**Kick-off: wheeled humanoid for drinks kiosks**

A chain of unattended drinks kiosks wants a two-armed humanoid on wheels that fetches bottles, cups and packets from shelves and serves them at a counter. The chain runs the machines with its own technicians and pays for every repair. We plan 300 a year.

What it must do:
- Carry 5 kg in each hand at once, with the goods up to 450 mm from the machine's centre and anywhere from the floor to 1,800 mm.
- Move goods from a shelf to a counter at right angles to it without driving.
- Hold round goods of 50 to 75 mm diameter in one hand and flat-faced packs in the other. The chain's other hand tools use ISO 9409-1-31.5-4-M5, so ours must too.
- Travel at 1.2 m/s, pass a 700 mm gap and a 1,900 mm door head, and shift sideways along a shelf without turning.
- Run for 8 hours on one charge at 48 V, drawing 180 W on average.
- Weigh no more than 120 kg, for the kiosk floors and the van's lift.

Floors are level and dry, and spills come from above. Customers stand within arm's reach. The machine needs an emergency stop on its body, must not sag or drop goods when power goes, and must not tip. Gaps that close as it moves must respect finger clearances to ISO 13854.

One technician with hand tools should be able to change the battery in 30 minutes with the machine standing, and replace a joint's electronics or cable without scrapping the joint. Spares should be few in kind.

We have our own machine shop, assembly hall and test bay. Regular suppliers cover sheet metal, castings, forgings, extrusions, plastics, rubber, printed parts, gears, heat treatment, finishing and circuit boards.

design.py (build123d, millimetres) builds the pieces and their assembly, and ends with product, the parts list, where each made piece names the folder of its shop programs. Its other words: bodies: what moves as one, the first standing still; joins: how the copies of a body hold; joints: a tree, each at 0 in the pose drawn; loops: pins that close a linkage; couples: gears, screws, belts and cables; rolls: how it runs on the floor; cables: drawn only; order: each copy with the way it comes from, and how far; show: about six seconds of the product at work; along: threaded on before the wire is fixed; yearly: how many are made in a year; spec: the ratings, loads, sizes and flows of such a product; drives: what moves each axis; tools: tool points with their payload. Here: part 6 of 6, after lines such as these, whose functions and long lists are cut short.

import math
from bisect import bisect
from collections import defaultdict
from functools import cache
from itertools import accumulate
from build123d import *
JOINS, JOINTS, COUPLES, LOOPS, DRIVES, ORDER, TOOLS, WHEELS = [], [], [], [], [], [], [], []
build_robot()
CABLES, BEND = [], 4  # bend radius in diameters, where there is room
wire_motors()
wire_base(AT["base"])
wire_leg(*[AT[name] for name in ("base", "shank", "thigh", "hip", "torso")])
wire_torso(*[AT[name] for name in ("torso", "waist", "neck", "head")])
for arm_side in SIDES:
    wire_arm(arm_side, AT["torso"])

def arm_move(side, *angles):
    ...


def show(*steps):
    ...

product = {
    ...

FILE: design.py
    # 48 V, 60 A: battery, main fuse, two contactors in series, fuse block, and from its return bar back to the battery, all in 16 mm2; the frame carries no current.
    #   The block's ways: trunk 30 A and brake chopper 20 A in 2.5 mm2; front and rear wheels 10 A each in 1 mm2.
    #   The trunk runs unbroken to the branch fuses in the torso, with a drop of 2.5 mm2 to each of the three leg boards (20 A peak in a phase).
    # Precharge, at every start and reset: the safety relay closes the first contactor and the precharge relay, which lays 4.7 ohm across the second
    #   (11.5 A at most). Once the bus is within 4 V of the battery, after about 0.1 s, its ready contact closes the second contactor and raises RUN,
    #   and the resistor is switched out. It gives up after 1 s, and loses its supply at a stop as the contactors do.
    #   Branches: a chain for each arm and one for the waist (10 A each; 12 A peak in a phase), and the two neck servos (3 A).
    #   Each arm's chain forks at its end to the force sensor and the tool, so the contactors cut gripper and pump too.
    # 24 V, 12 A: battery, 10 A fuse, converter, control fuses. Their ways: service cable to computer and motion controller 7.5 A;
    #   safety relay, base controller (two lines of ultrasonic sensors) and network switch (lidar, service socket) 2 A each.
    # 5 V and 12 V, 40 W: from the computer to screen, camera bars, stereo camera, speakers, both fans, and by coaxial leads the wrist cameras.
    # Each driver board makes its own 12 V, 5 V and 3.3 V, drives its motor by three phase leads and its 48 V brake by a pair, and reads both
    #   encoder rings with the chips on its underside. It talks CAN to the motion controller; the wheels' CAN comes from the base controller.
    #   Wheels and neck have drivers built in. Each CAN line is terminated in the bought unit or the plug at its end.
    # Stop, category 1: the button's two contacts reach the safety relay by the service cable. Its instant contacts make both controllers ramp
    #   down (the base at 0.8 m/s2); after 2 s its delayed ones open both contactors and take 24 V off RUN, so all gates die and the brakes close.
    #   The base controller's safe outputs lie in the same circuit and open it when a limit is passed; the motion controller reports to it by a safe protocol over Ethernet.
    # The chopper stays on the drives' side of the contactors, and burns what they feed back above 56 V.
    # The main switch and the charging socket go to the battery's protection board.
    "cables": CABLES,
    "order": ORDER,
    "show": show(
        (0.8, {"roll": 250, "neck yaw": 20, "neck pitch": -12, "grip rod": 4.5}),
        (1.3, {"ankle": 17, "knee": -40, "hip": 23, "waist tilt crank": 5, **arm_move("left", 120, 10, 19, -65, 12, -48, 22)}),
        (1.1, {"grip rod": 0.7, "neck yaw": -20, "waist tilt crank": -5, **arm_move("right", 125, 10, 16, -70, -12, -44, 20)}),
        (1.4, {"ankle": 0, "knee": 0, "hip": 0, "waist yaw": -65, "waist tilt crank": 0, **arm_move("left", 90, 10, 19, -40), **arm_move("right", 92, 10, 16, -36)}),
        (0.4, {"grip rod": 4.5, "neck yaw": 0, "neck pitch": 0}),
        (1.3, {"roll": 0, "waist yaw": 0, "grip rod": -1.7, **arm_move("left", *[0] * 7), **arm_move("right", *[0] * 7)}),
    ),
    "spec": {"grams": 92500, "volts": 48, "watts": 180, "run_hours": 8},
}
